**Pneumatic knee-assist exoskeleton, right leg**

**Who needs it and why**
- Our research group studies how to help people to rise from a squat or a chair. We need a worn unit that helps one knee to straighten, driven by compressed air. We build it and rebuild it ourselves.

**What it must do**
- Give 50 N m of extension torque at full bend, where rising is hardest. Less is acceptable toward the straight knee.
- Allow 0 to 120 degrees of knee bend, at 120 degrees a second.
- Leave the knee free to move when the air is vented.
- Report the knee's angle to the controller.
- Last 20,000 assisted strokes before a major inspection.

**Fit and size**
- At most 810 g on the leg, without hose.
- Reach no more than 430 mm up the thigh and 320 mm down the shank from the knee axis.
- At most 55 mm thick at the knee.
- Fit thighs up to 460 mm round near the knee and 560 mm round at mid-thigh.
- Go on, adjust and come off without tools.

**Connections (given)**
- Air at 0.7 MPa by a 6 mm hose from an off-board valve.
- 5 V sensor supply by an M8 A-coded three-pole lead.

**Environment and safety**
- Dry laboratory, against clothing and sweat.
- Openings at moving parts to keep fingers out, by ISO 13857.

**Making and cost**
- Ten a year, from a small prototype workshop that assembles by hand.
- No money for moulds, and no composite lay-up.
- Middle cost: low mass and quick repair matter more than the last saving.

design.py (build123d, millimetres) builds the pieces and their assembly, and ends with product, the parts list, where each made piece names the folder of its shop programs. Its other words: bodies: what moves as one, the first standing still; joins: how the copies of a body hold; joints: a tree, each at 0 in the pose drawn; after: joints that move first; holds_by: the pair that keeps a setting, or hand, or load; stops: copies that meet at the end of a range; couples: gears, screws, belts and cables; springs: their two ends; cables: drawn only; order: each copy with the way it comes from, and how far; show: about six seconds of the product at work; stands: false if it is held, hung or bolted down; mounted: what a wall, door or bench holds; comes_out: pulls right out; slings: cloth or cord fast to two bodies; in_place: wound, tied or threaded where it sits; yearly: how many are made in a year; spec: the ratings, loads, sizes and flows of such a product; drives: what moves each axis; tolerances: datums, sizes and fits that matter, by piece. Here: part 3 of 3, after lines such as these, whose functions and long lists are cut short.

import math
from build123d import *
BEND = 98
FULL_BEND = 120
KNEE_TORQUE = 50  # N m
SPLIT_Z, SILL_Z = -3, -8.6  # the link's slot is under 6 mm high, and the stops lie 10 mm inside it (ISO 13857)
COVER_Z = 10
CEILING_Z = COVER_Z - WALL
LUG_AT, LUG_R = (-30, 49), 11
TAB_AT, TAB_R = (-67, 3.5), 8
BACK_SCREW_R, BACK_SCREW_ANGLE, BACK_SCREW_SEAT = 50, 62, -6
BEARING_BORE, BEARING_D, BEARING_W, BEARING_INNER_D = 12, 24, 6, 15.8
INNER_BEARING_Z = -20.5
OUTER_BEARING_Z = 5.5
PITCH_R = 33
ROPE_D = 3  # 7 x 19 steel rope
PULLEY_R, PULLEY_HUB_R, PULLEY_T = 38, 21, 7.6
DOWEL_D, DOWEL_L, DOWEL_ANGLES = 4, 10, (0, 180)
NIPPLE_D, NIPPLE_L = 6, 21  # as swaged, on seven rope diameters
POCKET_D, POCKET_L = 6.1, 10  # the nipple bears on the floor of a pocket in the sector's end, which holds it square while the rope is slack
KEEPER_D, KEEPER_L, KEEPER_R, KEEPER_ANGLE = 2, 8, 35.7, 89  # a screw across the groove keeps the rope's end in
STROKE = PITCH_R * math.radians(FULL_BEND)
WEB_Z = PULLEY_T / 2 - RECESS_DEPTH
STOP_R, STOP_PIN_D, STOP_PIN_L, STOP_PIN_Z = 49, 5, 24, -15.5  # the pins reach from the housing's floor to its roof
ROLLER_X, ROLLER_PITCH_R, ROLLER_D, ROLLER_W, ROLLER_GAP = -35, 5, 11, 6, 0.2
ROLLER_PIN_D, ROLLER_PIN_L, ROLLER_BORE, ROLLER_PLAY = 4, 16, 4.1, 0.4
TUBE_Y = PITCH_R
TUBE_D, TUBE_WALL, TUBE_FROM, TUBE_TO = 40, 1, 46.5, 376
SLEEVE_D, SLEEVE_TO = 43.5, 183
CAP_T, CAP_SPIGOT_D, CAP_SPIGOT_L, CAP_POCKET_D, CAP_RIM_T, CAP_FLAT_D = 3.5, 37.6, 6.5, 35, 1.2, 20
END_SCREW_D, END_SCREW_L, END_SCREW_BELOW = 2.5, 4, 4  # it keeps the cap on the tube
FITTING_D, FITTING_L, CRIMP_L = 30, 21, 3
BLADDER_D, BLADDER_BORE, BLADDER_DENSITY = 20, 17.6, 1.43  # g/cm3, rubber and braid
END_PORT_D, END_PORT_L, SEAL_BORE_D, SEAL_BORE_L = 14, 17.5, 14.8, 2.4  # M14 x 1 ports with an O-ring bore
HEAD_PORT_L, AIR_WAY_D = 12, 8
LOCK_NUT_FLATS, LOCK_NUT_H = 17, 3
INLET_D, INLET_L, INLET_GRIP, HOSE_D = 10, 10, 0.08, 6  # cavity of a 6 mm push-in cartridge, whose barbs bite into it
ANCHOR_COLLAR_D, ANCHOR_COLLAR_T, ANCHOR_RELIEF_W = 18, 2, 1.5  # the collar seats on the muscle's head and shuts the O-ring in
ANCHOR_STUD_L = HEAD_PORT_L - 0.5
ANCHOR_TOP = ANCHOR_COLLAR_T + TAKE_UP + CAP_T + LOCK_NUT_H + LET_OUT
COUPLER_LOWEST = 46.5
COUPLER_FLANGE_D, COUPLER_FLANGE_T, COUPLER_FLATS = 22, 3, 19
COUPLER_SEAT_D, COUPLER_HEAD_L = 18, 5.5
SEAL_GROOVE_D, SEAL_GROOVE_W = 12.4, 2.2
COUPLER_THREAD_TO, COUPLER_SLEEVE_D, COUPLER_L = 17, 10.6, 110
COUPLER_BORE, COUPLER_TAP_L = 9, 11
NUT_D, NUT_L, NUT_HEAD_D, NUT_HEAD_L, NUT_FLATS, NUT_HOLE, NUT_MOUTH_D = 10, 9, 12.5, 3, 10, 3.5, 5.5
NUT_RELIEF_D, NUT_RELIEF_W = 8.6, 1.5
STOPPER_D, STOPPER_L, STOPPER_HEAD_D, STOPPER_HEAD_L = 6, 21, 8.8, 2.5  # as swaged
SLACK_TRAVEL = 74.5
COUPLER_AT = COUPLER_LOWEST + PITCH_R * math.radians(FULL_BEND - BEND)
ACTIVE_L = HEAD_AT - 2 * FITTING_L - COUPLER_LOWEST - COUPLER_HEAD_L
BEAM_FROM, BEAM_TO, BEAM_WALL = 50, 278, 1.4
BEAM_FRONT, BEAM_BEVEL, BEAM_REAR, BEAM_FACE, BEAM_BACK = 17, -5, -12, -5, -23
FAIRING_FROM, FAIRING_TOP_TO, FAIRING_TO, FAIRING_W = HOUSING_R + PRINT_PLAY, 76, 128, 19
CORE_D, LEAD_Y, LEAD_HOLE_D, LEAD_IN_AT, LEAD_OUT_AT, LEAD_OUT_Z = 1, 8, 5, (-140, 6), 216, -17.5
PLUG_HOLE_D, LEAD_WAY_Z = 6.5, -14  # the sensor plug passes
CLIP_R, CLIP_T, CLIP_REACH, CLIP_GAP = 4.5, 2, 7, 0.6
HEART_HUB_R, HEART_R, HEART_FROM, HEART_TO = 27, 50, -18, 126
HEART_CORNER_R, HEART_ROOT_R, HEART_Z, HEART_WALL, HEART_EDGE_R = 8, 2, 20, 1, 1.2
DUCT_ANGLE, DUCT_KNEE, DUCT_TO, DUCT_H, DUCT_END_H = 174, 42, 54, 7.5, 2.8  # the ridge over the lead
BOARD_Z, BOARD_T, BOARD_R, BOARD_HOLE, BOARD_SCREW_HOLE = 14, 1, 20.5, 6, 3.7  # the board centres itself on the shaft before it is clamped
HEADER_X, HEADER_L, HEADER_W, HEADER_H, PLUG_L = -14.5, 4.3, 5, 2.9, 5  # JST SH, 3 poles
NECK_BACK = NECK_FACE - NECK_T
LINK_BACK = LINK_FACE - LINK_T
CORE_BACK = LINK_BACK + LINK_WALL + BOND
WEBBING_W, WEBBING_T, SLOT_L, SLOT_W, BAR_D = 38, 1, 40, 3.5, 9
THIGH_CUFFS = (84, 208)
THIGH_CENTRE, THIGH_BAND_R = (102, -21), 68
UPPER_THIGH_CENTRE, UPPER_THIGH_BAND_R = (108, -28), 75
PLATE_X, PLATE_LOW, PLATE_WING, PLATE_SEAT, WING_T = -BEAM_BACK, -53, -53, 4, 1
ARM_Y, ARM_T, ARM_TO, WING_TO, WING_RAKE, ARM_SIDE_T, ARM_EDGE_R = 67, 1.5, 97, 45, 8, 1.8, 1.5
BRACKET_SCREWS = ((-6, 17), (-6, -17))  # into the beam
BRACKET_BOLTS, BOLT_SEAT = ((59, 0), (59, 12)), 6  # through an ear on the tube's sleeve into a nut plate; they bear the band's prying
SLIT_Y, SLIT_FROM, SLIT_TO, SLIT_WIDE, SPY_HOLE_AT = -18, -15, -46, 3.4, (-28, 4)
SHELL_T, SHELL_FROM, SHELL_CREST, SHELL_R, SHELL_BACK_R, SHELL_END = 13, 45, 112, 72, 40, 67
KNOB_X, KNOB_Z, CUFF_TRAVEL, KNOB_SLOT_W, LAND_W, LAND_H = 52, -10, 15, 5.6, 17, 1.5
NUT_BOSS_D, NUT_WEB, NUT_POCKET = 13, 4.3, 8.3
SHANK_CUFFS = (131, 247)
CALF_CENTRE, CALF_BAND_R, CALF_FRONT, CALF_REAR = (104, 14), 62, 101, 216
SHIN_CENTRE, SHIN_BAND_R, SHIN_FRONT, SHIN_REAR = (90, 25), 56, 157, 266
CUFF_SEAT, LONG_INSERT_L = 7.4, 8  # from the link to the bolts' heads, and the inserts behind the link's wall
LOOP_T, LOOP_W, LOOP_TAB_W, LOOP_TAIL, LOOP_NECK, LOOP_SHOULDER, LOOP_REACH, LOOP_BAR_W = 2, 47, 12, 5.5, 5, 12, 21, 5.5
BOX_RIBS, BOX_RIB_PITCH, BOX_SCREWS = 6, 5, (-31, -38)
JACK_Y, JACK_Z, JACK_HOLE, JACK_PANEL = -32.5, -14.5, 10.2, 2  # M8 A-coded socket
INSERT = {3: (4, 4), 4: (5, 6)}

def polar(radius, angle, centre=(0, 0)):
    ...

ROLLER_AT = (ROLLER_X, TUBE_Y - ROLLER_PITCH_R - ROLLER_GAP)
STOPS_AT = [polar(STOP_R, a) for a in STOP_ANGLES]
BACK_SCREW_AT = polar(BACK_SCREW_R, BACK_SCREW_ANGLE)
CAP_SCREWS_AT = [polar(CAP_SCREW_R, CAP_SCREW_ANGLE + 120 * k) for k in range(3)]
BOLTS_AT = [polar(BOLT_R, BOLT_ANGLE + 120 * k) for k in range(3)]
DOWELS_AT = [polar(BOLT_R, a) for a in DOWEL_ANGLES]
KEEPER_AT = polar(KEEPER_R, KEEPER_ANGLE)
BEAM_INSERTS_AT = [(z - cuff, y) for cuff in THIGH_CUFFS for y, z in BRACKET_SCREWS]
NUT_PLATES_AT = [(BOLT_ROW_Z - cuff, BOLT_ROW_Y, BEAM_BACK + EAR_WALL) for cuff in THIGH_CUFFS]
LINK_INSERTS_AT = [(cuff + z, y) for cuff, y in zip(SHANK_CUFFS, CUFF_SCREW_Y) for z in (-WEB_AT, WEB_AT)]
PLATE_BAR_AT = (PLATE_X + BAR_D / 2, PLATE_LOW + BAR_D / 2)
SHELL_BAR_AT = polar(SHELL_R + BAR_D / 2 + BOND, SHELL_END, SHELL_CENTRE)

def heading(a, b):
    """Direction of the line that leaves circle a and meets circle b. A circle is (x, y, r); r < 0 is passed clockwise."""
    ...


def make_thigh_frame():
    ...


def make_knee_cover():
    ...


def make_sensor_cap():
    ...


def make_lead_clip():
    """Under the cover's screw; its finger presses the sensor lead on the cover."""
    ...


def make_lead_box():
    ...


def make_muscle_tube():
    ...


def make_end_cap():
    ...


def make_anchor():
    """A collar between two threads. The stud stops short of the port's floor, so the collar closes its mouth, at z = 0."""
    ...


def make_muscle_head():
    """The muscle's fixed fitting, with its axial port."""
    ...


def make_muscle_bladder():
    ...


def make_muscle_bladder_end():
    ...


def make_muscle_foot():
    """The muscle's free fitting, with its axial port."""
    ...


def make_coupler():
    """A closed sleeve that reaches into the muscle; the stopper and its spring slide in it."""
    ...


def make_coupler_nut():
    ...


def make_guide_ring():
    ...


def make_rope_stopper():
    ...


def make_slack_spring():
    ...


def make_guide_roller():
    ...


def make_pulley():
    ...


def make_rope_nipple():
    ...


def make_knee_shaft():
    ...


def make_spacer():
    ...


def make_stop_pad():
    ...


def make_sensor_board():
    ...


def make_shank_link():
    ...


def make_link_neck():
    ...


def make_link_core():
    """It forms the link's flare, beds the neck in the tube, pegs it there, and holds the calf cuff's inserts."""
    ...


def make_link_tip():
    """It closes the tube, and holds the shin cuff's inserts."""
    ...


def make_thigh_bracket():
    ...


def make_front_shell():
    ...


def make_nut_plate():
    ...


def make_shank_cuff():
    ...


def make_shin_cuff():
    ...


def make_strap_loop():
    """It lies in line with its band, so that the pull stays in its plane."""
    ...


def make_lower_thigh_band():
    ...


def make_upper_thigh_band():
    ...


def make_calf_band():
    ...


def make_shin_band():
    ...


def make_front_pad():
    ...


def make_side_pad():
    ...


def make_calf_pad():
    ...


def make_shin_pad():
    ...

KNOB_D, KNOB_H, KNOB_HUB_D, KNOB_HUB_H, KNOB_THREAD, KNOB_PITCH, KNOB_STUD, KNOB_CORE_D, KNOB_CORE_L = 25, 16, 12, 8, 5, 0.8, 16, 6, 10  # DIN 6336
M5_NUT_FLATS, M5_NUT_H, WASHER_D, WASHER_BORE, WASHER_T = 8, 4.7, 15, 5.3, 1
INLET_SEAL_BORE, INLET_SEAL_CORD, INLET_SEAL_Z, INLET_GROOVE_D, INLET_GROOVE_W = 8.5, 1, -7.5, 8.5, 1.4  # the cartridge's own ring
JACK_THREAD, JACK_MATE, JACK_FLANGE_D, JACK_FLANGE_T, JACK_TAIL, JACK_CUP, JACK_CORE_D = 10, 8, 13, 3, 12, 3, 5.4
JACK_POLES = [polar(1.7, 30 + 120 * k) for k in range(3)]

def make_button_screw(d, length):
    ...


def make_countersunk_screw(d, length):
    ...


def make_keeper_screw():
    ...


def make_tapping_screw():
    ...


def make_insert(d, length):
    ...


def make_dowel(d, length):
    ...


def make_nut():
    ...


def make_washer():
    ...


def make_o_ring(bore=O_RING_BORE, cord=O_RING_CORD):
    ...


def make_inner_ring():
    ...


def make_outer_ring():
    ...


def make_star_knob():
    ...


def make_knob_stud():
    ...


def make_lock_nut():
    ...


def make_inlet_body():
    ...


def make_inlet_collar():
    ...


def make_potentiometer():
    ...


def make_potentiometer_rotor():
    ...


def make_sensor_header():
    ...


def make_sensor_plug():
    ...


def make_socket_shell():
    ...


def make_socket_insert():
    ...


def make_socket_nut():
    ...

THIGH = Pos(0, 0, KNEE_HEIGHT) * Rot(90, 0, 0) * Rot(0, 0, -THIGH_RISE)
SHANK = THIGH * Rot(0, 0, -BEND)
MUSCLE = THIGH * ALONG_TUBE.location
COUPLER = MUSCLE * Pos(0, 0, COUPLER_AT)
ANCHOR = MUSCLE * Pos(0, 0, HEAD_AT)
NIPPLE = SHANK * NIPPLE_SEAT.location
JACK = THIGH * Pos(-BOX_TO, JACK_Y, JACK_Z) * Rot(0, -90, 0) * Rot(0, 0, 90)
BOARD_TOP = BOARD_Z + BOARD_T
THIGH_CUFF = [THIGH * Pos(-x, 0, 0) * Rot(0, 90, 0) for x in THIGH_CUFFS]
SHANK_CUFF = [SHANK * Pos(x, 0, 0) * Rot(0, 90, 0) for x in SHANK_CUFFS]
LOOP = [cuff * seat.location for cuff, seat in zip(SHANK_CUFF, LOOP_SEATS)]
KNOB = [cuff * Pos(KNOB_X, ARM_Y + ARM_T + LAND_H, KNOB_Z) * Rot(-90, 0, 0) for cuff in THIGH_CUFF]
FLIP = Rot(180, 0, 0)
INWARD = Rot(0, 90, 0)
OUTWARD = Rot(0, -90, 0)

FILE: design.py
if __name__ == "__main__":
    insert_m3, insert_m4, long_insert = make_insert(3, INSERT[3][1]), make_insert(4, INSERT[4][1]), make_insert(4, LONG_INSERT_L)
    cuff_screw, cuff_bolt, pulley_screw = make_countersunk_screw(4, 10), make_countersunk_screw(4, 16), make_countersunk_screw(3, 8)
    inner_ring, outer_ring, stop_pin, stop_pad, dowel = make_inner_ring(), make_outer_ring(), make_dowel(STOP_PIN_D, STOP_PIN_L), make_stop_pad(), make_dowel(DOWEL_D, DOWEL_L)
    cover_screw, cap_screw, box_screw, o_ring = make_button_screw(4, 8), make_button_screw(3, 10), make_tapping_screw(), make_o_ring()
    bracket, shell, knob, stud, washer, nut = make_thigh_bracket(), make_front_shell(), make_star_knob(), make_knob_stud(), make_washer(), make_nut()
    loop, front_pad, side_pad, nut_plate = make_strap_loop(), make_front_pad(), make_side_pad(), make_nut_plate()
    assembly = Compound(children=[
        THIGH * make_thigh_frame(),  # Thigh frame-1
        THIGH * make_knee_cover(),  # Knee cover-1
        THIGH * make_sensor_cap(),  # Sensor cap-1
        MUSCLE * Pos(0, 0, TUBE_FROM) * make_muscle_tube(),  # Muscle tube-1
        MUSCLE * Pos(0, 0, TUBE_TO) * make_end_cap(),  # End cap-1
        MUSCLE * Pos(-TUBE_D / 2, 0, TUBE_TO - END_SCREW_BELOW) * OUTWARD * make_button_screw(END_SCREW_D, END_SCREW_L),  # End screw-1
        MUSCLE * Pos(0, 0, TUBE_TO + CAP_T) * make_lock_nut(),  # Lock nut-1
        ANCHOR * make_anchor(),  # Anchor-1
        ANCHOR * Pos(0, 0, -SEAL_GROOVE_W / 2) * o_ring,  # Anchor O-ring-1
        ANCHOR * Pos(0, 0, ANCHOR_TOP) * make_inlet_body(),  # Air inlet body-1
        ANCHOR * Pos(0, 0, ANCHOR_TOP) * make_inlet_collar(),  # Air inlet collar-1
        ANCHOR * Pos(0, 0, ANCHOR_TOP + INLET_SEAL_Z) * make_o_ring(INLET_SEAL_BORE, INLET_SEAL_CORD),  # Air inlet O-ring-1
        ANCHOR * make_muscle_head(),  # Air muscle head-1
        ANCHOR * Pos(0, 0, -FITTING_L) * make_muscle_bladder(),  # Air muscle bladder-1
        COUPLER * Pos(0, 0, COUPLER_HEAD_L + FITTING_L) * make_muscle_bladder_end(),  # Air muscle bladder end-1
        COUPLER * Pos(0, 0, COUPLER_HEAD_L) * make_muscle_foot(),  # Air muscle foot-1
        COUPLER * make_coupler(),  # Coupler-1
        COUPLER * make_coupler_nut(),  # Coupler nut-1
        COUPLER * Pos(0, 0, COUPLER_FLANGE_T) * make_guide_ring(),  # Guide ring-1
        COUPLER * Pos(0, 0, COUPLER_HEAD_L + SEAL_GROOVE_W / 2) * o_ring,  # Coupler O-ring-1
        COUPLER * Pos(0, 0, NUT_L) * make_rope_stopper(),  # Rope stopper-1
        COUPLER * Pos(0, 0, NUT_L) * make_slack_spring(),  # Slack spring-1
        THIGH * Pos(*ROLLER_AT) * make_guide_roller(),  # Guide roller-1
        THIGH * Pos(*ROLLER_AT, -ROLLER_PIN_L / 2) * make_dowel(ROLLER_PIN_D, ROLLER_PIN_L),  # Roller pin-1
        *[THIGH * Pos(*at, STOP_PIN_Z) * stop_pin for at in STOPS_AT],  # Stop pin
        *[THIGH * Pos(*at, SILL_Z) * stop_pad for at in STOPS_AT],  # Stop pad
        *[THIGH * Pos(0, 0, z) * outer_ring for z in (INNER_BEARING_Z, OUTER_BEARING_Z)],  # Bearing outer ring
        *[SHANK * Pos(0, 0, z) * inner_ring for z in (INNER_BEARING_Z, OUTER_BEARING_Z)],  # Bearing inner ring
        SHANK * make_knee_shaft(),  # Knee shaft-1
        SHANK * Pos(0, 0, INNER_BEARING_Z + BEARING_W) * make_spacer(),  # Spacer-1
        SHANK * make_pulley(),  # Pulley-1
        NIPPLE * make_rope_nipple(),  # Rope nipple-1
        SHANK * Pos(*KEEPER_AT, PULLEY_T / 2) * make_keeper_screw(),  # Keeper screw-1
        *[SHANK * Pos(*at, NECK_BACK) * dowel for at in DOWELS_AT],  # Pulley dowel
        *[SHANK * Pos(*at, WEB_Z) * pulley_screw for at in BOLTS_AT],  # Pulley screw
        SHANK * Pos(0, 0, NECK_BACK) * make_link_neck(),  # Link neck-1
        SHANK * make_link_core(),  # Link core-1
        SHANK * make_shank_link(),  # Shank link-1
        SHANK * make_link_tip(),  # Link tip-1
        THIGH * Pos(0, 0, BOARD_Z) * make_sensor_board(),  # Sensor board-1
        THIGH * Pos(0, 0, BOARD_TOP) * make_potentiometer(),  # Potentiometer-1
        SHANK * Pos(0, 0, BOARD_TOP) * make_potentiometer_rotor(),  # Potentiometer rotor-1
        THIGH * Pos(HEADER_X, 0, BOARD_TOP) * make_sensor_header(),  # Sensor header-1
        THIGH * Pos(HEADER_X, 0, BOARD_TOP) * make_sensor_plug(),  # Sensor plug-1
        *[THIGH * Pos(*at, HEART_Z) * cap_screw for at in CAP_SCREWS_AT],  # Cap screw
        THIGH * Pos(*LUG_AT, COVER_Z) * cover_screw,  # Cover screw-1
        THIGH * Pos(*TAB_AT, COVER_Z) * make_lead_clip(),  # Lead clip-1
        THIGH * Pos(*TAB_AT, COVER_Z + CLIP_T) * make_button_screw(4, 10),  # Clip screw-1
        THIGH * Pos(*BACK_SCREW_AT, BACK_SCREW_SEAT) * FLIP * make_button_screw(3, 8),  # Back screw-1
        THIGH * make_lead_box(),  # Lead box-1
        JACK * make_socket_shell(),  # Tether socket shell-1
        JACK * make_socket_insert(),  # Tether socket insert-1
        JACK * make_socket_nut(),  # Tether socket nut-1
        *[THIGH_CUFF[1] * Pos(PLATE_X + WING_T, SLIT_Y, z) * INWARD * box_screw for z in BOX_SCREWS],  # Box screw
        *[place * bracket for place in THIGH_CUFF],  # Thigh bracket
        *[place * Pos(PLATE_X + PLATE_SEAT, y, z) * INWARD * cuff_screw for place in THIGH_CUFF for y, z in BRACKET_SCREWS],  # Cuff screw
        *[THIGH * Pos(*at) * nut_plate for at in NUT_PLATES_AT],  # Nut plate
        *[place * Pos(PLATE_X + BOLT_SEAT, y, z) * INWARD * cuff_bolt for place in THIGH_CUFF for y, z in BRACKET_BOLTS],  # Cuff bolt
        *[place * shell for place in THIGH_CUFF],  # Front shell
        *[place * Pos(0, 0, WASHER_T) * knob for place in KNOB],  # Star knob
        *[place * Pos(0, 0, WASHER_T) * stud for place in KNOB],  # Knob stud
        *[place * washer for place in KNOB],  # Knob washer
        *[place * Pos(0, 0, -LAND_H - ARM_T - NUT_WEB - M5_NUT_H) * nut for place in KNOB],  # Knob nut
        *[place * front_pad for place in THIGH_CUFF],  # Front pad
        *[place * side_pad for place in THIGH_CUFF],  # Side pad
        THIGH_CUFF[0] * make_lower_thigh_band(),  # Lower thigh band-1
        THIGH_CUFF[1] * make_upper_thigh_band(),  # Upper thigh band-1
        SHANK_CUFF[0] * make_shank_cuff(),  # Shank cuff-1
        SHANK_CUFF[1] * make_shin_cuff(),  # Shin cuff-1
        *[SHANK * Pos(*at, LINK_BACK - CUFF_SEAT) * FLIP * cuff_bolt for at in LINK_INSERTS_AT],  # Cuff bolt
        *[place * loop for place in LOOP],  # Strap loop
        *[place * Pos(0, 0, LOOP_T) * cover_screw for place in LOOP],  # Loop screw
        SHANK_CUFF[0] * make_calf_pad(),  # Calf pad-1
        SHANK_CUFF[1] * make_shin_pad(),  # Shin pad-1
        SHANK_CUFF[0] * make_calf_band(),  # Calf band-1
        SHANK_CUFF[1] * make_shin_band(),  # Shin band-1
        *[THIGH * Pos(*at, CEILING_Z) * insert_m4 for at in (LUG_AT, TAB_AT)],  # M4 insert
        *[THIGH * Pos(*at, BEAM_BACK) * FLIP * insert_m4 for at in BEAM_INSERTS_AT],  # M4 insert
        *[SHANK * Pos(*at, CORE_BACK) * FLIP * long_insert for at in LINK_INSERTS_AT],  # Long insert
        *[place * insert_m4 for place in LOOP],  # M4 insert
        *[THIGH * Pos(*at, BOARD_Z) * insert_m3 for at in CAP_SCREWS_AT],  # M3 insert
        THIGH * Pos(*BACK_SCREW_AT, SPLIT_Z) * FLIP * insert_m3,  # M3 insert-4
    ])


def point(place, *xyz):
    return [round(v, 3) for v in (place * Pos(*xyz)).position]


def way(place, *xyz):
    return [round(v, 6) for v in (place * Pos(*xyz)).position - place.position]


def copies(name, *numbers):
    return [f"{name}-{n}" for n in numbers]


def made(folder, material, finish, **more):
    return {"folder": folder, "material": material, "finish": finish, **more}


def bought(name, material, finish, grams, *threads):
    return {"bought": name, "material": material, "finish": finish, "grams": grams, **({"threads": list(threads)} if threads else {})}


def thread(male, d, pitch, start, end):
    return {"male": male, "d": d, "pitch": pitch, "from": list(start), "to": list(end)}


def put(names, direction=None, travel=30):
    return {"put": [names] if isinstance(names, str) else names, **({"from": direction, "travel": travel} if direction else {})}


OUTSIDE, INSIDE = way(THIGH, 0, 0, 1), way(THIGH, 0, 0, -1)
HIP, KNEE, FRONT, REAR = way(THIGH, -1, 0, 0), way(THIGH, 1, 0, 0), way(THIGH, 0, 1, 0), way(THIGH, 0, -1, 0)
ANKLE = way(SHANK, 1, 0, 0)
CARBON, WEBBING, FOAM = "#2e2f2d plastic", "#161618 fabric", "#1e1e20 foam"
AIR_MUSCLE = "pneumatic artificial muscle actuator, 20 mm hose, 277 mm long, 8 bar, 1550 N at 7 bar, 25% stroke, under 36 mm across when full"
HOSE_GRAMS = math.pi * (BLADDER_D ** 2 - BLADDER_BORE ** 2) / 4 * BLADDER_DENSITY / 1000  # a mm
AIR_INLET = "push-in cartridge, 6 mm tube, for a 10 mm cavity, with its NBR seal, 10 bar"
STAR_KNOB = "star knob 25, M5x16 stud, DIN 6336"
POTENTIOMETER = "rotary position potentiometer 10k, conductive plastic, 4 mm D hollow rotor, 5 V"
TETHER_SOCKET = "M8 panel socket, A-coded, 3 poles with solder cups, 60 V, 3 A"
# Each limb takes the knee's torque as a couple between its two cuffs; the upper thigh band bears its share by both ends.
THIGH_LOAD, SHANK_LOAD = (round(1000 * KNEE_TORQUE / (far - near)) for near, far in (THIGH_CUFFS, SHANK_CUFFS))
BAND_WAYS = [heading((*bar, side * (BAR_D + WEBBING_T) / 2), (*UPPER_THIGH_CENTRE, -side * UPPER_THIGH_BAND_R)) for bar, side in ((PLATE_BAR_AT, -1), (SHELL_BAR_AT, 1))]
BAND_LOAD = round(THIGH_LOAD / sum(-polar(1, a)[1] for a in BAND_WAYS))
MUSCLE_PARTS = ["Air muscle head-1", "Air muscle bladder-1", "Air muscle bladder end-1", "Air muscle foot-1"]


def sensor_core(side, pole):
    """One core of the flat sensor lead: out of the cap, along its ridge, under the clip, down the fairing, through the beam to its solder cup."""
    on_cover, turn_x, duct = COVER_Z + CORE_D / 2 + 0.1, -LEAD_OUT_AT - side, polar(1, DUCT_ANGLE)
    stations = [((HEADER_X - HEADER_L / 2 - PLUG_L / 2, side, BOARD_TOP + HEADER_H / 2), (-1, 0, 0)),
                ((*polar(HEART_HUB_R + 1, DUCT_ANGLE, (0, side)), BOARD_Z), (-1, 0.25, -0.4)),
                ((*polar(DUCT_KNEE, DUCT_ANGLE, (0, side)), on_cover), (*duct, 0)),
                ((*polar(DUCT_TO, DUCT_ANGLE, (0, side)), on_cover), (*duct, 0)),
                ((TAB_AT[0] + CLIP_R, side + LEAD_Y, on_cover), (-1, 0, 0)),
                ((TAB_AT[0] - TAB_R + 2, side + LEAD_Y, on_cover), (-1, 0, 0)),
                ((-(FAIRING_TOP_TO + FAIRING_TO) / 2, side + LEAD_IN_AT[1], (CEILING_Z + BEAM_FACE) / 2 + CORE_D), (-1, 0, -0.25)),
                ((-FAIRING_TO, side + LEAD_IN_AT[1], BEAM_FACE + CORE_D), (-1, 0, -0.15)),
                ((LEAD_IN_AT[0] - 3, side + LEAD_IN_AT[1], BEAM_FACE - BEAM_WALL - CORE_D), (-1, 0, -0.4)),
                ((-SLEEVE_TO, side + LEAD_IN_AT[1], LEAD_WAY_Z), (-1, 0, 0)),
                ((12 - LEAD_OUT_AT, side + LEAD_IN_AT[1], LEAD_WAY_Z), (-1, 0, 0)),
                ((turn_x, BEAM_REAR + 5, LEAD_OUT_Z), (0, -1, 0)),
                ((turn_x, SLIT_Y - 2, LEAD_OUT_Z), (0, -1, 0))]
    return [*(["thigh", point(THIGH, *at), way(THIGH, *along)] for at, along in stations), ["thigh", point(JACK, *pole, -JACK_TAIL - JACK_CUP), HIP]]


product = {
    "name": "Pneumatic knee-assist exoskeleton, right leg",
    "yearly": 10,
    "pieces": {
        "Thigh frame": made("thigh_frame", "PA12", CARBON),
        "Knee cover": made("knee_cover", "PA12", CARBON),
        "Sensor cap": made("sensor_cap", "PA12", CARBON),
        "Shank link": made("shank_link", "aluminium 6063-T6", "#232423 paint"),
        "Link neck": made("link_neck", "aluminium 7075-T6", "#232423 anodised aluminium"),
        "Link core": made("link_core", "PA12", "#232423 plastic"),
        "Link tip": made("link_tip", "PA12", "#232423 plastic"),
        "Thigh bracket": made("thigh_bracket", "PA12", "#212222 plastic"),
        "Front shell": made("front_shell", "PA12", "#212222 plastic"),
        "Shank cuff": made("shank_cuff", "PA12", "#17171a plastic"),
        "Shin cuff": made("shin_cuff", "PA12", "#17171a plastic"),
        "Lead clip": made("lead_clip", "PA12", CARBON),
        "Lead box": made("lead_box", "PA12", "#777773 plastic"),
        "Muscle tube": made("muscle_tube", "phenolic laminate", CARBON),
        "End cap": made("end_cap", "aluminium 7075-T6", "#2e2f2d anodised aluminium", threads=[thread(False, END_PORT_D, 1, (0, 0, 0), (0, 0, CAP_T))]),
        "Anchor": made("anchor", "aluminium 7075-T6", "aluminium",
                       threads=[thread(True, END_PORT_D, 1, (0, 0, tip), (0, 0, end)) for tip, end in ((-ANCHOR_STUD_L, -SEAL_GROOVE_W), (ANCHOR_TOP, ANCHOR_COLLAR_T + ANCHOR_RELIEF_W))]),
        "Coupler": made("coupler", "aluminium 7075-T6", "aluminium",
                        threads=[thread(True, END_PORT_D, 1, (0, 0, COUPLER_HEAD_L + SEAL_GROOVE_W), (0, 0, COUPLER_THREAD_TO)), thread(False, NUT_D, 1, (0, 0, 0), (0, 0, COUPLER_TAP_L))]),
        "Coupler nut": made("coupler_nut", "aluminium 7075-T6", "aluminium", threads=[thread(True, NUT_D, 1, (0, 0, NUT_RELIEF_W), (0, 0, NUT_L))]),
        "Guide ring": made("guide_ring", "acetal (POM)", "white plastic"),
        "Slack spring": made("slack_spring", "spring steel", "steel"),
        "Guide roller": made("guide_roller", "acetal (POM)", "black plastic"),
        "Pulley": made("pulley", "aluminium 7075-T6", "#62667e anodised aluminium"),
        "Knee shaft": made("knee_shaft", "aluminium 7075-T6", "aluminium"),
        "Spacer": made("spacer", "aluminium 6061-T6", "aluminium"),
        "Stop pad": made("stop_pad", "TPU", "black rubber"),
        "Sensor board": made("sensor_board", "FR4", "green"),
        "Nut plate": made("nut_plate", "aluminium 7075-T6", "#232423 anodised aluminium"),
        "Strap loop": made("strap_loop", "aluminium 7075-T6", "#222224 paint"),
        "Lower thigh band": made("lower_thigh_band", "fabric", WEBBING),
        "Upper thigh band": made("upper_thigh_band", "fabric", WEBBING),
        "Calf band": made("calf_band", "fabric", WEBBING),
        "Shin band": made("shin_band", "fabric", WEBBING),
        "Front pad": made("front_pad", "foam", FOAM),
        "Side pad": made("side_pad", "foam", FOAM),
        "Calf pad": made("calf_pad", "foam", FOAM),
        "Shin pad": made("shin_pad", "foam", FOAM),
        "Air muscle head": bought(AIR_MUSCLE, "aluminium", "black anodised aluminium", 70, thread(False, END_PORT_D, 1, (0, 0, -SEAL_BORE_L), (0, 0, -HEAD_PORT_L))),
        "Air muscle bladder": bought(AIR_MUSCLE, "aramid-braided chloroprene hose", "black rubber", round(HOSE_GRAMS * (ACTIVE_L - STROKE + CRIMP_L), 1)),
        "Air muscle bladder end": bought(AIR_MUSCLE, "aramid-braided chloroprene hose", "black rubber", round(HOSE_GRAMS * (STROKE + CRIMP_L), 1)),
        "Air muscle foot": bought(AIR_MUSCLE, "aluminium", "black anodised aluminium", 65, thread(False, END_PORT_D, 1, (0, 0, SEAL_BORE_L), (0, 0, END_PORT_L))),
        "Air inlet body": bought(AIR_INLET, "pbt", "black plastic", 0.9),
        "Air inlet collar": bought(AIR_INLET, "pom", "black plastic", 0.2),
        "Lock nut": bought("thin hexagon panel nut M14 x 1, 17 across flats, brass, nickel plated", "brass, nickel plated", "nickel", 2.7, thread(False, END_PORT_D, 1, (0, 0, 0), (0, 0, LOCK_NUT_H))),
        "Rope stopper": bought("collared end stop, machine-swaged on 3 mm wire rope, proof-loaded to 4.5 kN", "stainless steel 304", "stainless steel", 4.5),
        "Rope nipple": bought("plain end stop 6 x 21, machine-swaged on 3 mm wire rope, proof-loaded to 4.5 kN", "stainless steel 304", "stainless steel", 3.5),
        "Star knob": bought(STAR_KNOB, "pa6, glass-filled", "black plastic", 4.5),
        "Knob stud": bought(STAR_KNOB, "zinc steel", "zinc steel", 4.2, thread(True, KNOB_THREAD, KNOB_PITCH, (0, 0, 0), (0, 0, -KNOB_STUD))),
        "Potentiometer": bought(POTENTIOMETER, "pps", "black plastic", 0.3),
        "Potentiometer rotor": bought(POTENTIOMETER, "pps", "white plastic", 0.1),
        "Sensor header": bought("JST SH header SM03B-SRSS-TB, 3 poles, 50 V, 1 A", "pa", "white plastic", 0.1),
        "Sensor plug": bought("JST SH keyed plug SHR-03V-S, 3 poles, 50 V, 1 A", "pbt", "white plastic", 0.1),
        "Tether socket shell": bought(TETHER_SOCKET, "brass, nickel plated", "nickel", 5, thread(True, JACK_THREAD, 0.75, (0, 0, -JACK_TAIL), (0, 0, 0))),
        "Tether socket insert": bought(TETHER_SOCKET, "pa66", "black plastic", 1.15),
        "Tether socket nut": bought(TETHER_SOCKET, "brass, nickel plated", "nickel", 1, thread(False, JACK_THREAD, 0.75, (0, 0, -JACK_PANEL - 2.5), (0, 0, -JACK_PANEL))),
        "Bearing outer ring": {"bought": "BEARING 6901", "grams": 7},
        "Bearing inner ring": {"bought": "BEARING 6901", "grams": 3.5},
        "Coupler O-ring": {"bought": "ORING 12x1.5", "material": "rubber NBR"},
        "Anchor O-ring": {"bought": "ORING 12x1.5", "material": "rubber NBR"},
        "Air inlet O-ring": {"bought": "ORING 8.5x1", "material": "rubber NBR"},  # it comes on the cartridge
        "Stop pin": bought("hardened dowel pin 5 m6 x 24, steel, ISO 8734", "hardened steel, 60 HRC", "ground steel", 3.7),
        "Roller pin": {"bought": "ISO2338 4x16"},
        "Pulley dowel": bought("hardened dowel pin 4 m6 x 10, steel, ISO 8734", "hardened steel, 60 HRC", "ground steel", 0.99),
        "End screw": {"bought": "ISO7380 M2.5x4", "finish": "blackened steel"},
        "Cover screw": {"bought": "ISO7380 M4x8", "finish": "stainless steel"},
        "Clip screw": {"bought": "ISO7380 M4x10", "finish": "stainless steel"},
        "Loop screw": {"bought": "ISO7380 M4x8", "finish": "stainless steel"},
        "Cap screw": {"bought": "ISO7380 M3x10", "finish": "stainless steel"},
        "Back screw": {"bought": "ISO7380 M3x8", "finish": "stainless steel"},
        "Keeper screw": {"bought": "ISO4762 M2x8", "finish": "stainless steel"},
        "Pulley screw": {"bought": "ISO10642 M3x8", "finish": "stainless steel"},
        "Cuff screw": {"bought": "ISO10642 M4x10", "finish": "stainless steel"},
        "Cuff bolt": {"bought": "ISO10642 M4x16", "finish": "stainless steel"},
        "Box screw": {"bought": "TAPPING 2.9x9.5", "finish": "stainless steel"},
        "Knob washer": bought("large or penny washer ISO7093 M5, 15 x 1, black zinc steel", "mild steel", "blackened steel", 1.21),
        "Knob nut": {"bought": "ISO4032 M5", "finish": "stainless steel"},
        "M4 insert": {"bought": "INSERT M4x6"},
        "Long insert": {"bought": "INSERT M4x8"},
        "M3 insert": {"bought": "INSERT M3x4"},
    },
    "bodies": {
        "thigh": ["Thigh frame-1"],
        "shank": [*[f"{name}-1" for name in ("Shank link", "Link neck", "Link core", "Link tip", "Pulley", "Knee shaft", "Spacer", "Rope nipple", "Keeper screw", "Potentiometer rotor",
                                            "Shank cuff", "Shin cuff", "Calf pad", "Shin pad", "Calf band", "Shin band")],
                  *[f"{name}-{n}" for name in ("Bearing inner ring", "Pulley dowel", "Strap loop", "Loop screw") for n in (1, 2)],
                  *copies("Pulley screw", 1, 2, 3), *copies("Cuff bolt", 5, 6, 7, 8), *copies("Long insert", 1, 2, 3, 4), *copies("M4 insert", 7, 8)],
        "muscle end": ["Air muscle foot-1", "Air muscle bladder end-1", "Coupler-1", "Coupler nut-1", "Guide ring-1", "Coupler O-ring-1", "Slack spring-1"],
        "stopper": ["Rope stopper-1"],
        "roller": ["Guide roller-1"],
        **{f"{level} shell": [f"{name}-{n}" for name in ("Front shell", "Front pad", "Knob nut", "Knob washer")] for n, level in ((1, "lower"), (2, "upper"))},
        **{f"{level} knob": [f"Star knob-{n}", f"Knob stud-{n}"] for n, level in ((1, "lower"), (2, "upper"))},
    },
    "joins": [
        ["Muscle tube-1", "Thigh frame-1", "glue"],  # epoxy, in the socket and along the beam
        *[[name, "Shank link-1", "glue"] for name in ("Link neck-1", "Link core-1", "Link tip-1")],  # epoxy; the cuffs' screws also pass through tube and cores
        ["Knee shaft-1", "Pulley-1", "glue"],  # retaining compound takes the play out of the flat
        ["Air inlet body-1", "Anchor-1", "press"],
        *[[f"Knob nut-{n}", f"Front shell-{n}", "glue"] for n in (1, 2)],
        # Inside bought units, which come joined
        ["Air muscle bladder-1", "Air muscle head-1", "crimp"], ["Air muscle bladder end-1", "Air muscle foot-1", "crimp"],
        ["Air inlet collar-1", "Air inlet body-1", "snap"], ["Tether socket insert-1", "Tether socket shell-1", "press"],
        # Bearings and pins in the nylon are also shut in between frame and cover.
        ["Bearing outer ring-1", "Thigh frame-1", "press"],
        *[[pin, "Thigh frame-1", "press"] for pin in ("Stop pin-1", "Stop pin-2", "Roller pin-1")],
        *[[ring, "Knee shaft-1", "press"] for ring in copies("Bearing inner ring", 1, 2)],
        *[[pin, host, "press"] for pin in copies("Pulley dowel", 1, 2) for host in ("Pulley-1", "Link neck-1")],
        # The knurled inserts are melted in with a hot tip
        *[[insert, "Thigh frame-1", "press"] for insert in copies("M4 insert", *range(1, 7))],
        ["M4 insert-7", "Shank cuff-1", "press"], ["M4 insert-8", "Shin cuff-1", "press"],
        *[[f"Long insert-{n}", host, "press"] for n, host in enumerate(("Link core-1", "Link core-1", "Link tip-1", "Link tip-1"), 1)],
        *[[insert, "Knee cover-1", "press"] for insert in copies("M3 insert", 1, 2, 3, 4)],
        ["Potentiometer-1", "Sensor board-1", "solder"], ["Sensor header-1", "Sensor board-1", "solder"],
        ["Sensor plug-1", "Sensor header-1", "snap"],  # a friction lock
        # The pads hold by self-adhesive hook-and-loop tape, and peel off for washing and for the screws beneath them
        *[[f"Front pad-{n}", f"Front shell-{n}", "glue"] for n in (1, 2)],
        *[[f"Side pad-{n}", f"Thigh bracket-{n}", "glue"] for n in (1, 2)],
        ["Calf pad-1", "Shank cuff-1", "glue"], ["Shin pad-1", "Shin cuff-1", "glue"],
        # Each band is sewn to itself round its bar; its free end closes by hook and loop
        ["Lower thigh band-1", "Thigh bracket-1", "sew"], ["Upper thigh band-1", "Thigh bracket-2", "sew"],
        ["Calf band-1", "Shank cuff-1", "sew"], ["Shin band-1", "Shin cuff-1", "sew"],
    ],
    "tolerances": {"together": [["Pulley", "Link neck"]]},  # once their dowel holes are reamed, the two stay a pair
    "joints": [
        {"name": "knee", "type": "hinge", "on": "thigh", "moves": "shank", "at": point(THIGH, 0, 0, 0), "axis": OUTSIDE, "range": [BEND - FULL_BEND, BEND]},
        {"name": "muscle", "type": "slide", "on": "thigh", "moves": "muscle end", "at": point(COUPLER, 0, 0, 0), "axis": HIP,
         "range": [COUPLER_LOWEST - COUPLER_AT, COUPLER_LOWEST + STROKE - COUPLER_AT]},
        {"name": "slack", "type": "slide", "on": "muscle end", "moves": "stopper", "at": point(COUPLER, 0, 0, NUT_L), "axis": HIP, "range": [0, SLACK_TRAVEL], "holds_by": "load"},
        {"name": "roller", "type": "hinge", "on": "thigh", "moves": "roller", "at": point(THIGH, *ROLLER_AT, 0), "axis": OUTSIDE},
        *[{"name": f"{level} cuff", "type": "slide", "on": "thigh", "moves": f"{level} shell", "at": point(KNOB[n], 0, 0, 0), "axis": INSIDE, "range": [-CUFF_TRAVEL, CUFF_TRAVEL],
           "after": {f"{level} clamp": 360}, "holds_by": [f"Knob washer-{n + 1}", f"Thigh bracket-{n + 1}"]} for n, level in enumerate(("lower", "upper"))],
        *[{"name": f"{level} clamp", "type": "screw", "on": f"{level} shell", "moves": f"{level} knob", "at": point(KNOB[n], 0, 0, 0), "axis": FRONT, "pitch": KNOB_PITCH,
           "range": [0, 360 * (KNOB_STUD - WASHER_T - LAND_H - ARM_T - NUT_WEB) / KNOB_PITCH], "comes_out": True}
          for n, level in enumerate(("lower", "upper"))],
    ],
    "stops": [
        {"joint": "knee", "at": BEND, "between": ["Link neck-1", "Stop pad-1"]},
        {"joint": "knee", "at": BEND - FULL_BEND, "between": ["Link neck-1", "Stop pad-2"]},
        {"joint": "slack", "at": 0, "between": ["Rope stopper-1", "Coupler nut-1"]},
        {"joint": "slack", "at": SLACK_TRAVEL, "between": ["Rope stopper-1", "Coupler-1"]},
        *[{"joint": f"{level} cuff", "at": end, "between": [f"Knob stud-{n}", f"Thigh bracket-{n}"]} for n, level in ((1, "lower"), (2, "upper")) for end in (-CUFF_TRAVEL, CUFF_TRAVEL)],
    ],
    # The muscle follows the knee only while it pulls. Vented, it stays long, and the stopper takes the stroke against the slack spring
    "couples": [{"follows": "muscle", "drive": "knee", "ratio": math.radians(PITCH_R), "cable": True}],
    # The muscle only straightens the knee, and the wearer bends it. The rating is that of the full bend, 1550 N at 0.7 MPa on the 33 mm pitch radius;
    # as with any air muscle it falls with the stroke, to about 25 N m at 60 degrees and almost nothing at the straight knee
    "drives": [{"joint": "knee", "by": ["Air muscle head-1", "Air muscle foot-1"], "rated": KNEE_TORQUE, "peak": 51, "speed": 120, "brake": False}],
    "springs": [{"copy": "Slack spring-1", "from": ["muscle end", point(COUPLER, 0, 0, NUT_L)], "to": ["stopper", point(COUPLER, 0, 0, NUT_L + STOPPER_L)]}],
    "slings": [["Lower thigh band-1", "thigh", "lower shell"], ["Upper thigh band-1", "thigh", "upper shell"]],
    # Air: 0.7 MPa from the off-board proportional valve, by a 6 mm tether hose to the inlet in the anchor; about 2 litres a stroke.
    # The stop button cuts the off-board dump valve's supply, and it vents.
    # 5 V, 1 mA from the off-board controller, by the tether socket and the sensor lead (5 V, angle, ground) to the sensor board and its potentiometer.
    # The rope comes pre-stretched, swaged and proof-loaded, with nut and spring threaded on. The anchor is set and locked so that it is just taut at full bend.
    "cables": [
        {"d": ROPE_D, "finish": "steel", "through": [
            ["stopper", point(COUPLER, 0, 0, NUT_L + STOPPER_L), KNEE],
            ["muscle end", point(COUPLER, 0, 0, -NUT_HEAD_L), KNEE],
            ["thigh", point(THIGH, ROLLER_X, TUBE_Y, 0), KNEE],
            *[["thigh", point(THIGH, *polar(PITCH_R, a), 0), way(THIGH, *polar(1, a - 90), 0)] for a in (90, 60, 30)],
            ["shank", point(SHANK, *polar(PITCH_R, KEEPER_ANGLE + 10), 0), way(SHANK, *polar(1, KEEPER_ANGLE - 80), 0)],
            *[["shank", point(NIPPLE, 0, 0, z), way(NIPPLE, 0, 0, 1)] for z in (0, NIPPLE_L)]]},
        *[{"d": CORE_D, "finish": "#5a5a58 rubber", "through": sensor_core(side, pole)} for side, pole in zip((-CORE_D, 0, CORE_D), JACK_POLES)],
    ],

    # All machine screws, the anchor's stud, the coupler and its nut take medium threadlocker; the knobs are set by hand.
    "order": [
        put("Thigh frame-1"),
        put(copies("M4 insert", 1, 2), OUTSIDE),
        put(copies("M4 insert", *range(3, 7)), INSIDE),
        put("Muscle tube-1", HIP, 250),
        put(["Bearing outer ring-1", "Bearing inner ring-1"], OUTSIDE, 50),
        put(["Stop pin-1", "Stop pin-2", "Roller pin-1"], OUTSIDE, 50),
        put(["Stop pad-1", "Stop pad-2", "Guide roller-1"], OUTSIDE, 50),
        {"group": "muscle", "steps": [
            put("Coupler-1"),
            put("Rope stopper-1", KNEE, 50),
            put("Slack spring-1", KNEE, 50),
            put("Coupler nut-1", KNEE),
            put("Guide ring-1", HIP, 120),
            put("Coupler O-ring-1", HIP, 120),
            put(MUSCLE_PARTS, HIP, 120),
            {"group": "anchor", "steps": [put("Anchor-1"), put("Anchor O-ring-1", KNEE),
                                          {"group": "inlet", "steps": [put(["Air inlet body-1", "Air inlet collar-1"]), put("Air inlet O-ring-1", KNEE)]}, put("@inlet", HIP)]},
            put("@anchor", HIP),
            put("End cap-1", HIP),
            put("Lock nut-1", HIP)]},
        put("@muscle", HIP, 345),
        put("End screw-1", INSIDE),
        {"group": "link", "steps": [
            put("Link core-1"),
            put(copies("Long insert", 1, 2), INSIDE),
            put("Link neck-1", OUTSIDE),
            put("Shank link-1", ANKLE, 100),
            {"group": "tip", "steps": [put("Link tip-1"), put(copies("Long insert", 3, 4), INSIDE)]},
            put("@tip", ANKLE, 40),
            {"group": "pulley", "steps": [put("Pulley-1"), put("Knee shaft-1", OUTSIDE, 40)]},
            put("@pulley", OUTSIDE),  # the shaft centres the pulley on the neck
            put(copies("Pulley screw", 1, 2, 3), OUTSIDE),
            put(copies("Pulley dowel", 1, 2), OUTSIDE),  # first the neck is drilled through the pulley's pilot holes, and both are reamed in one pass
            put(["Bearing outer ring-2", "Bearing inner ring-2"], OUTSIDE),
            put("Spacer-1", INSIDE)]},
        put("@link", OUTSIDE, 60),
        {"put": ["Rope nipple-1"], "path": [way(NIPPLE, 0, 0, POCKET_L + 1), way(THIGH, 0, 0, 30)]},
        put("Keeper screw-1", OUTSIDE),
        {"group": "cover", "steps": [
            put("Knee cover-1"),
            put(copies("M3 insert", 1, 2, 3), OUTSIDE),
            put("M3 insert-4", INSIDE)]},
        put("@cover", OUTSIDE, 40),
        put("Cover screw-1", OUTSIDE),
        put("Back screw-1", INSIDE),
        {"group": "sensor", "steps": [
            put("Sensor board-1"),
            put(["Potentiometer-1", "Potentiometer rotor-1"], OUTSIDE),
            put("Sensor header-1", OUTSIDE),
            put("Sensor plug-1", HIP, 15)]},
        put("@sensor", OUTSIDE),
        put("Sensor cap-1", OUTSIDE),
        put(copies("Cap screw", 1, 2, 3), OUTSIDE),
        put("Lead clip-1", OUTSIDE),
        put("Clip screw-1", OUTSIDE),
        put(copies("Nut plate", 1, 2), FRONT),
        put(copies("Thigh bracket", 1, 2), INSIDE),
        put(copies("Cuff screw", 1, 2, 3, 4), INSIDE),
        put(copies("Cuff bolt", 1, 2, 3, 4), INSIDE, 90),
        {"group": "box", "steps": [
            put("Lead box-1"),
            put("Tether socket nut-1", INSIDE),
            put(["Tether socket shell-1", "Tether socket insert-1"], HIP)]},
        put("@box", OUTSIDE, 40),
        put(copies("Box screw", 1, 2), INSIDE),
        put(copies("Side pad", 1, 2), INSIDE, 70),
        *[step for n in (1, 2) for step in (
            {"group": f"shell {n}", "steps": [put(f"Front shell-{n}"), put(f"Knob nut-{n}", REAR), put(f"Front pad-{n}", REAR)]},
            put(f"@shell {n}", INSIDE, 70),
            put(f"Knob washer-{n}", FRONT),
            put([f"Star knob-{n}", f"Knob stud-{n}"], FRONT))],
        *[step for n, cuff in ((1, "Shank cuff-1"), (2, "Shin cuff-1")) for step in (
            {"group": f"cuff {n}", "steps": [put(cuff), *[put(name, way(LOOP[n - 1], 0, 0, 1)) for name in (f"M4 insert-{6 + n}", f"Strap loop-{n}", f"Loop screw-{n}")]]},
            put(f"@cuff {n}", INSIDE))],
        put(copies("Cuff bolt", 5, 6, 7, 8), INSIDE),
        put(["Calf pad-1", "Shin pad-1"], INSIDE, 80),
        *[{"put": [name], "in_place": "threaded"} for name in ("Lower thigh band-1", "Upper thigh band-1", "Calf band-1", "Shin band-1")],
    ],
    "show": [
        {"move": {"knee": BEND - FULL_BEND}, "seconds": 0.8},
        {"move": {"knee": BEND}, "seconds": 1.4},
        {"move": {"knee": BEND - 60}, "seconds": 0.9},
        {"move": {"knee": BEND - 5}, "seconds": 0.9},
        {"move": {"knee": 0}, "seconds": 1.4},
    ],
    "stands": False,
    "mounted": ["Thigh bracket-1", "Thigh bracket-2"],  # it is worn: all four bands hold it to the leg
    "spec": {"grams": 810, "volts": 5,
             "loads": [{"joint": "knee", "newton_metres": KNEE_TORQUE},
                       {"on": "Front shell-1", "newtons": THIGH_LOAD, "way": FRONT, "at": point(THIGH_CUFF[0], THIGH_CENTRE[0], ARM_Y - SHELL_T, 0)},
                       *[{"on": name, "newtons": BAND_LOAD, "way": way(THIGH_CUFF[1], *polar(1, angle), 0), "at": point(THIGH_CUFF[1], *bar, 0)}
                         for name, bar, angle in zip(("Thigh bracket-2", "Front shell-2"), (PLATE_BAR_AT, SHELL_BAR_AT), BAND_WAYS)],
                       {"on": "Shank cuff-1", "newtons": SHANK_LOAD, "way": way(SHANK, 0, 1, 0), "at": point(SHANK_CUFF[0], *CALF_CENTRE, 0)},
                       {"on": "Shin cuff-1", "newtons": SHANK_LOAD, "way": way(SHANK, 0, -1, 0), "at": point(SHANK_CUFF[1], *SHIN_CENTRE, 0)}],
             "flows": [{"of": "air", "bar": 7, "in": point(ANCHOR, 0, 0, ANCHOR_TOP - INLET_L + 2), "out": point(ANCHOR, 0, 0, -2 * FITTING_L), "bore": 4}]},
}
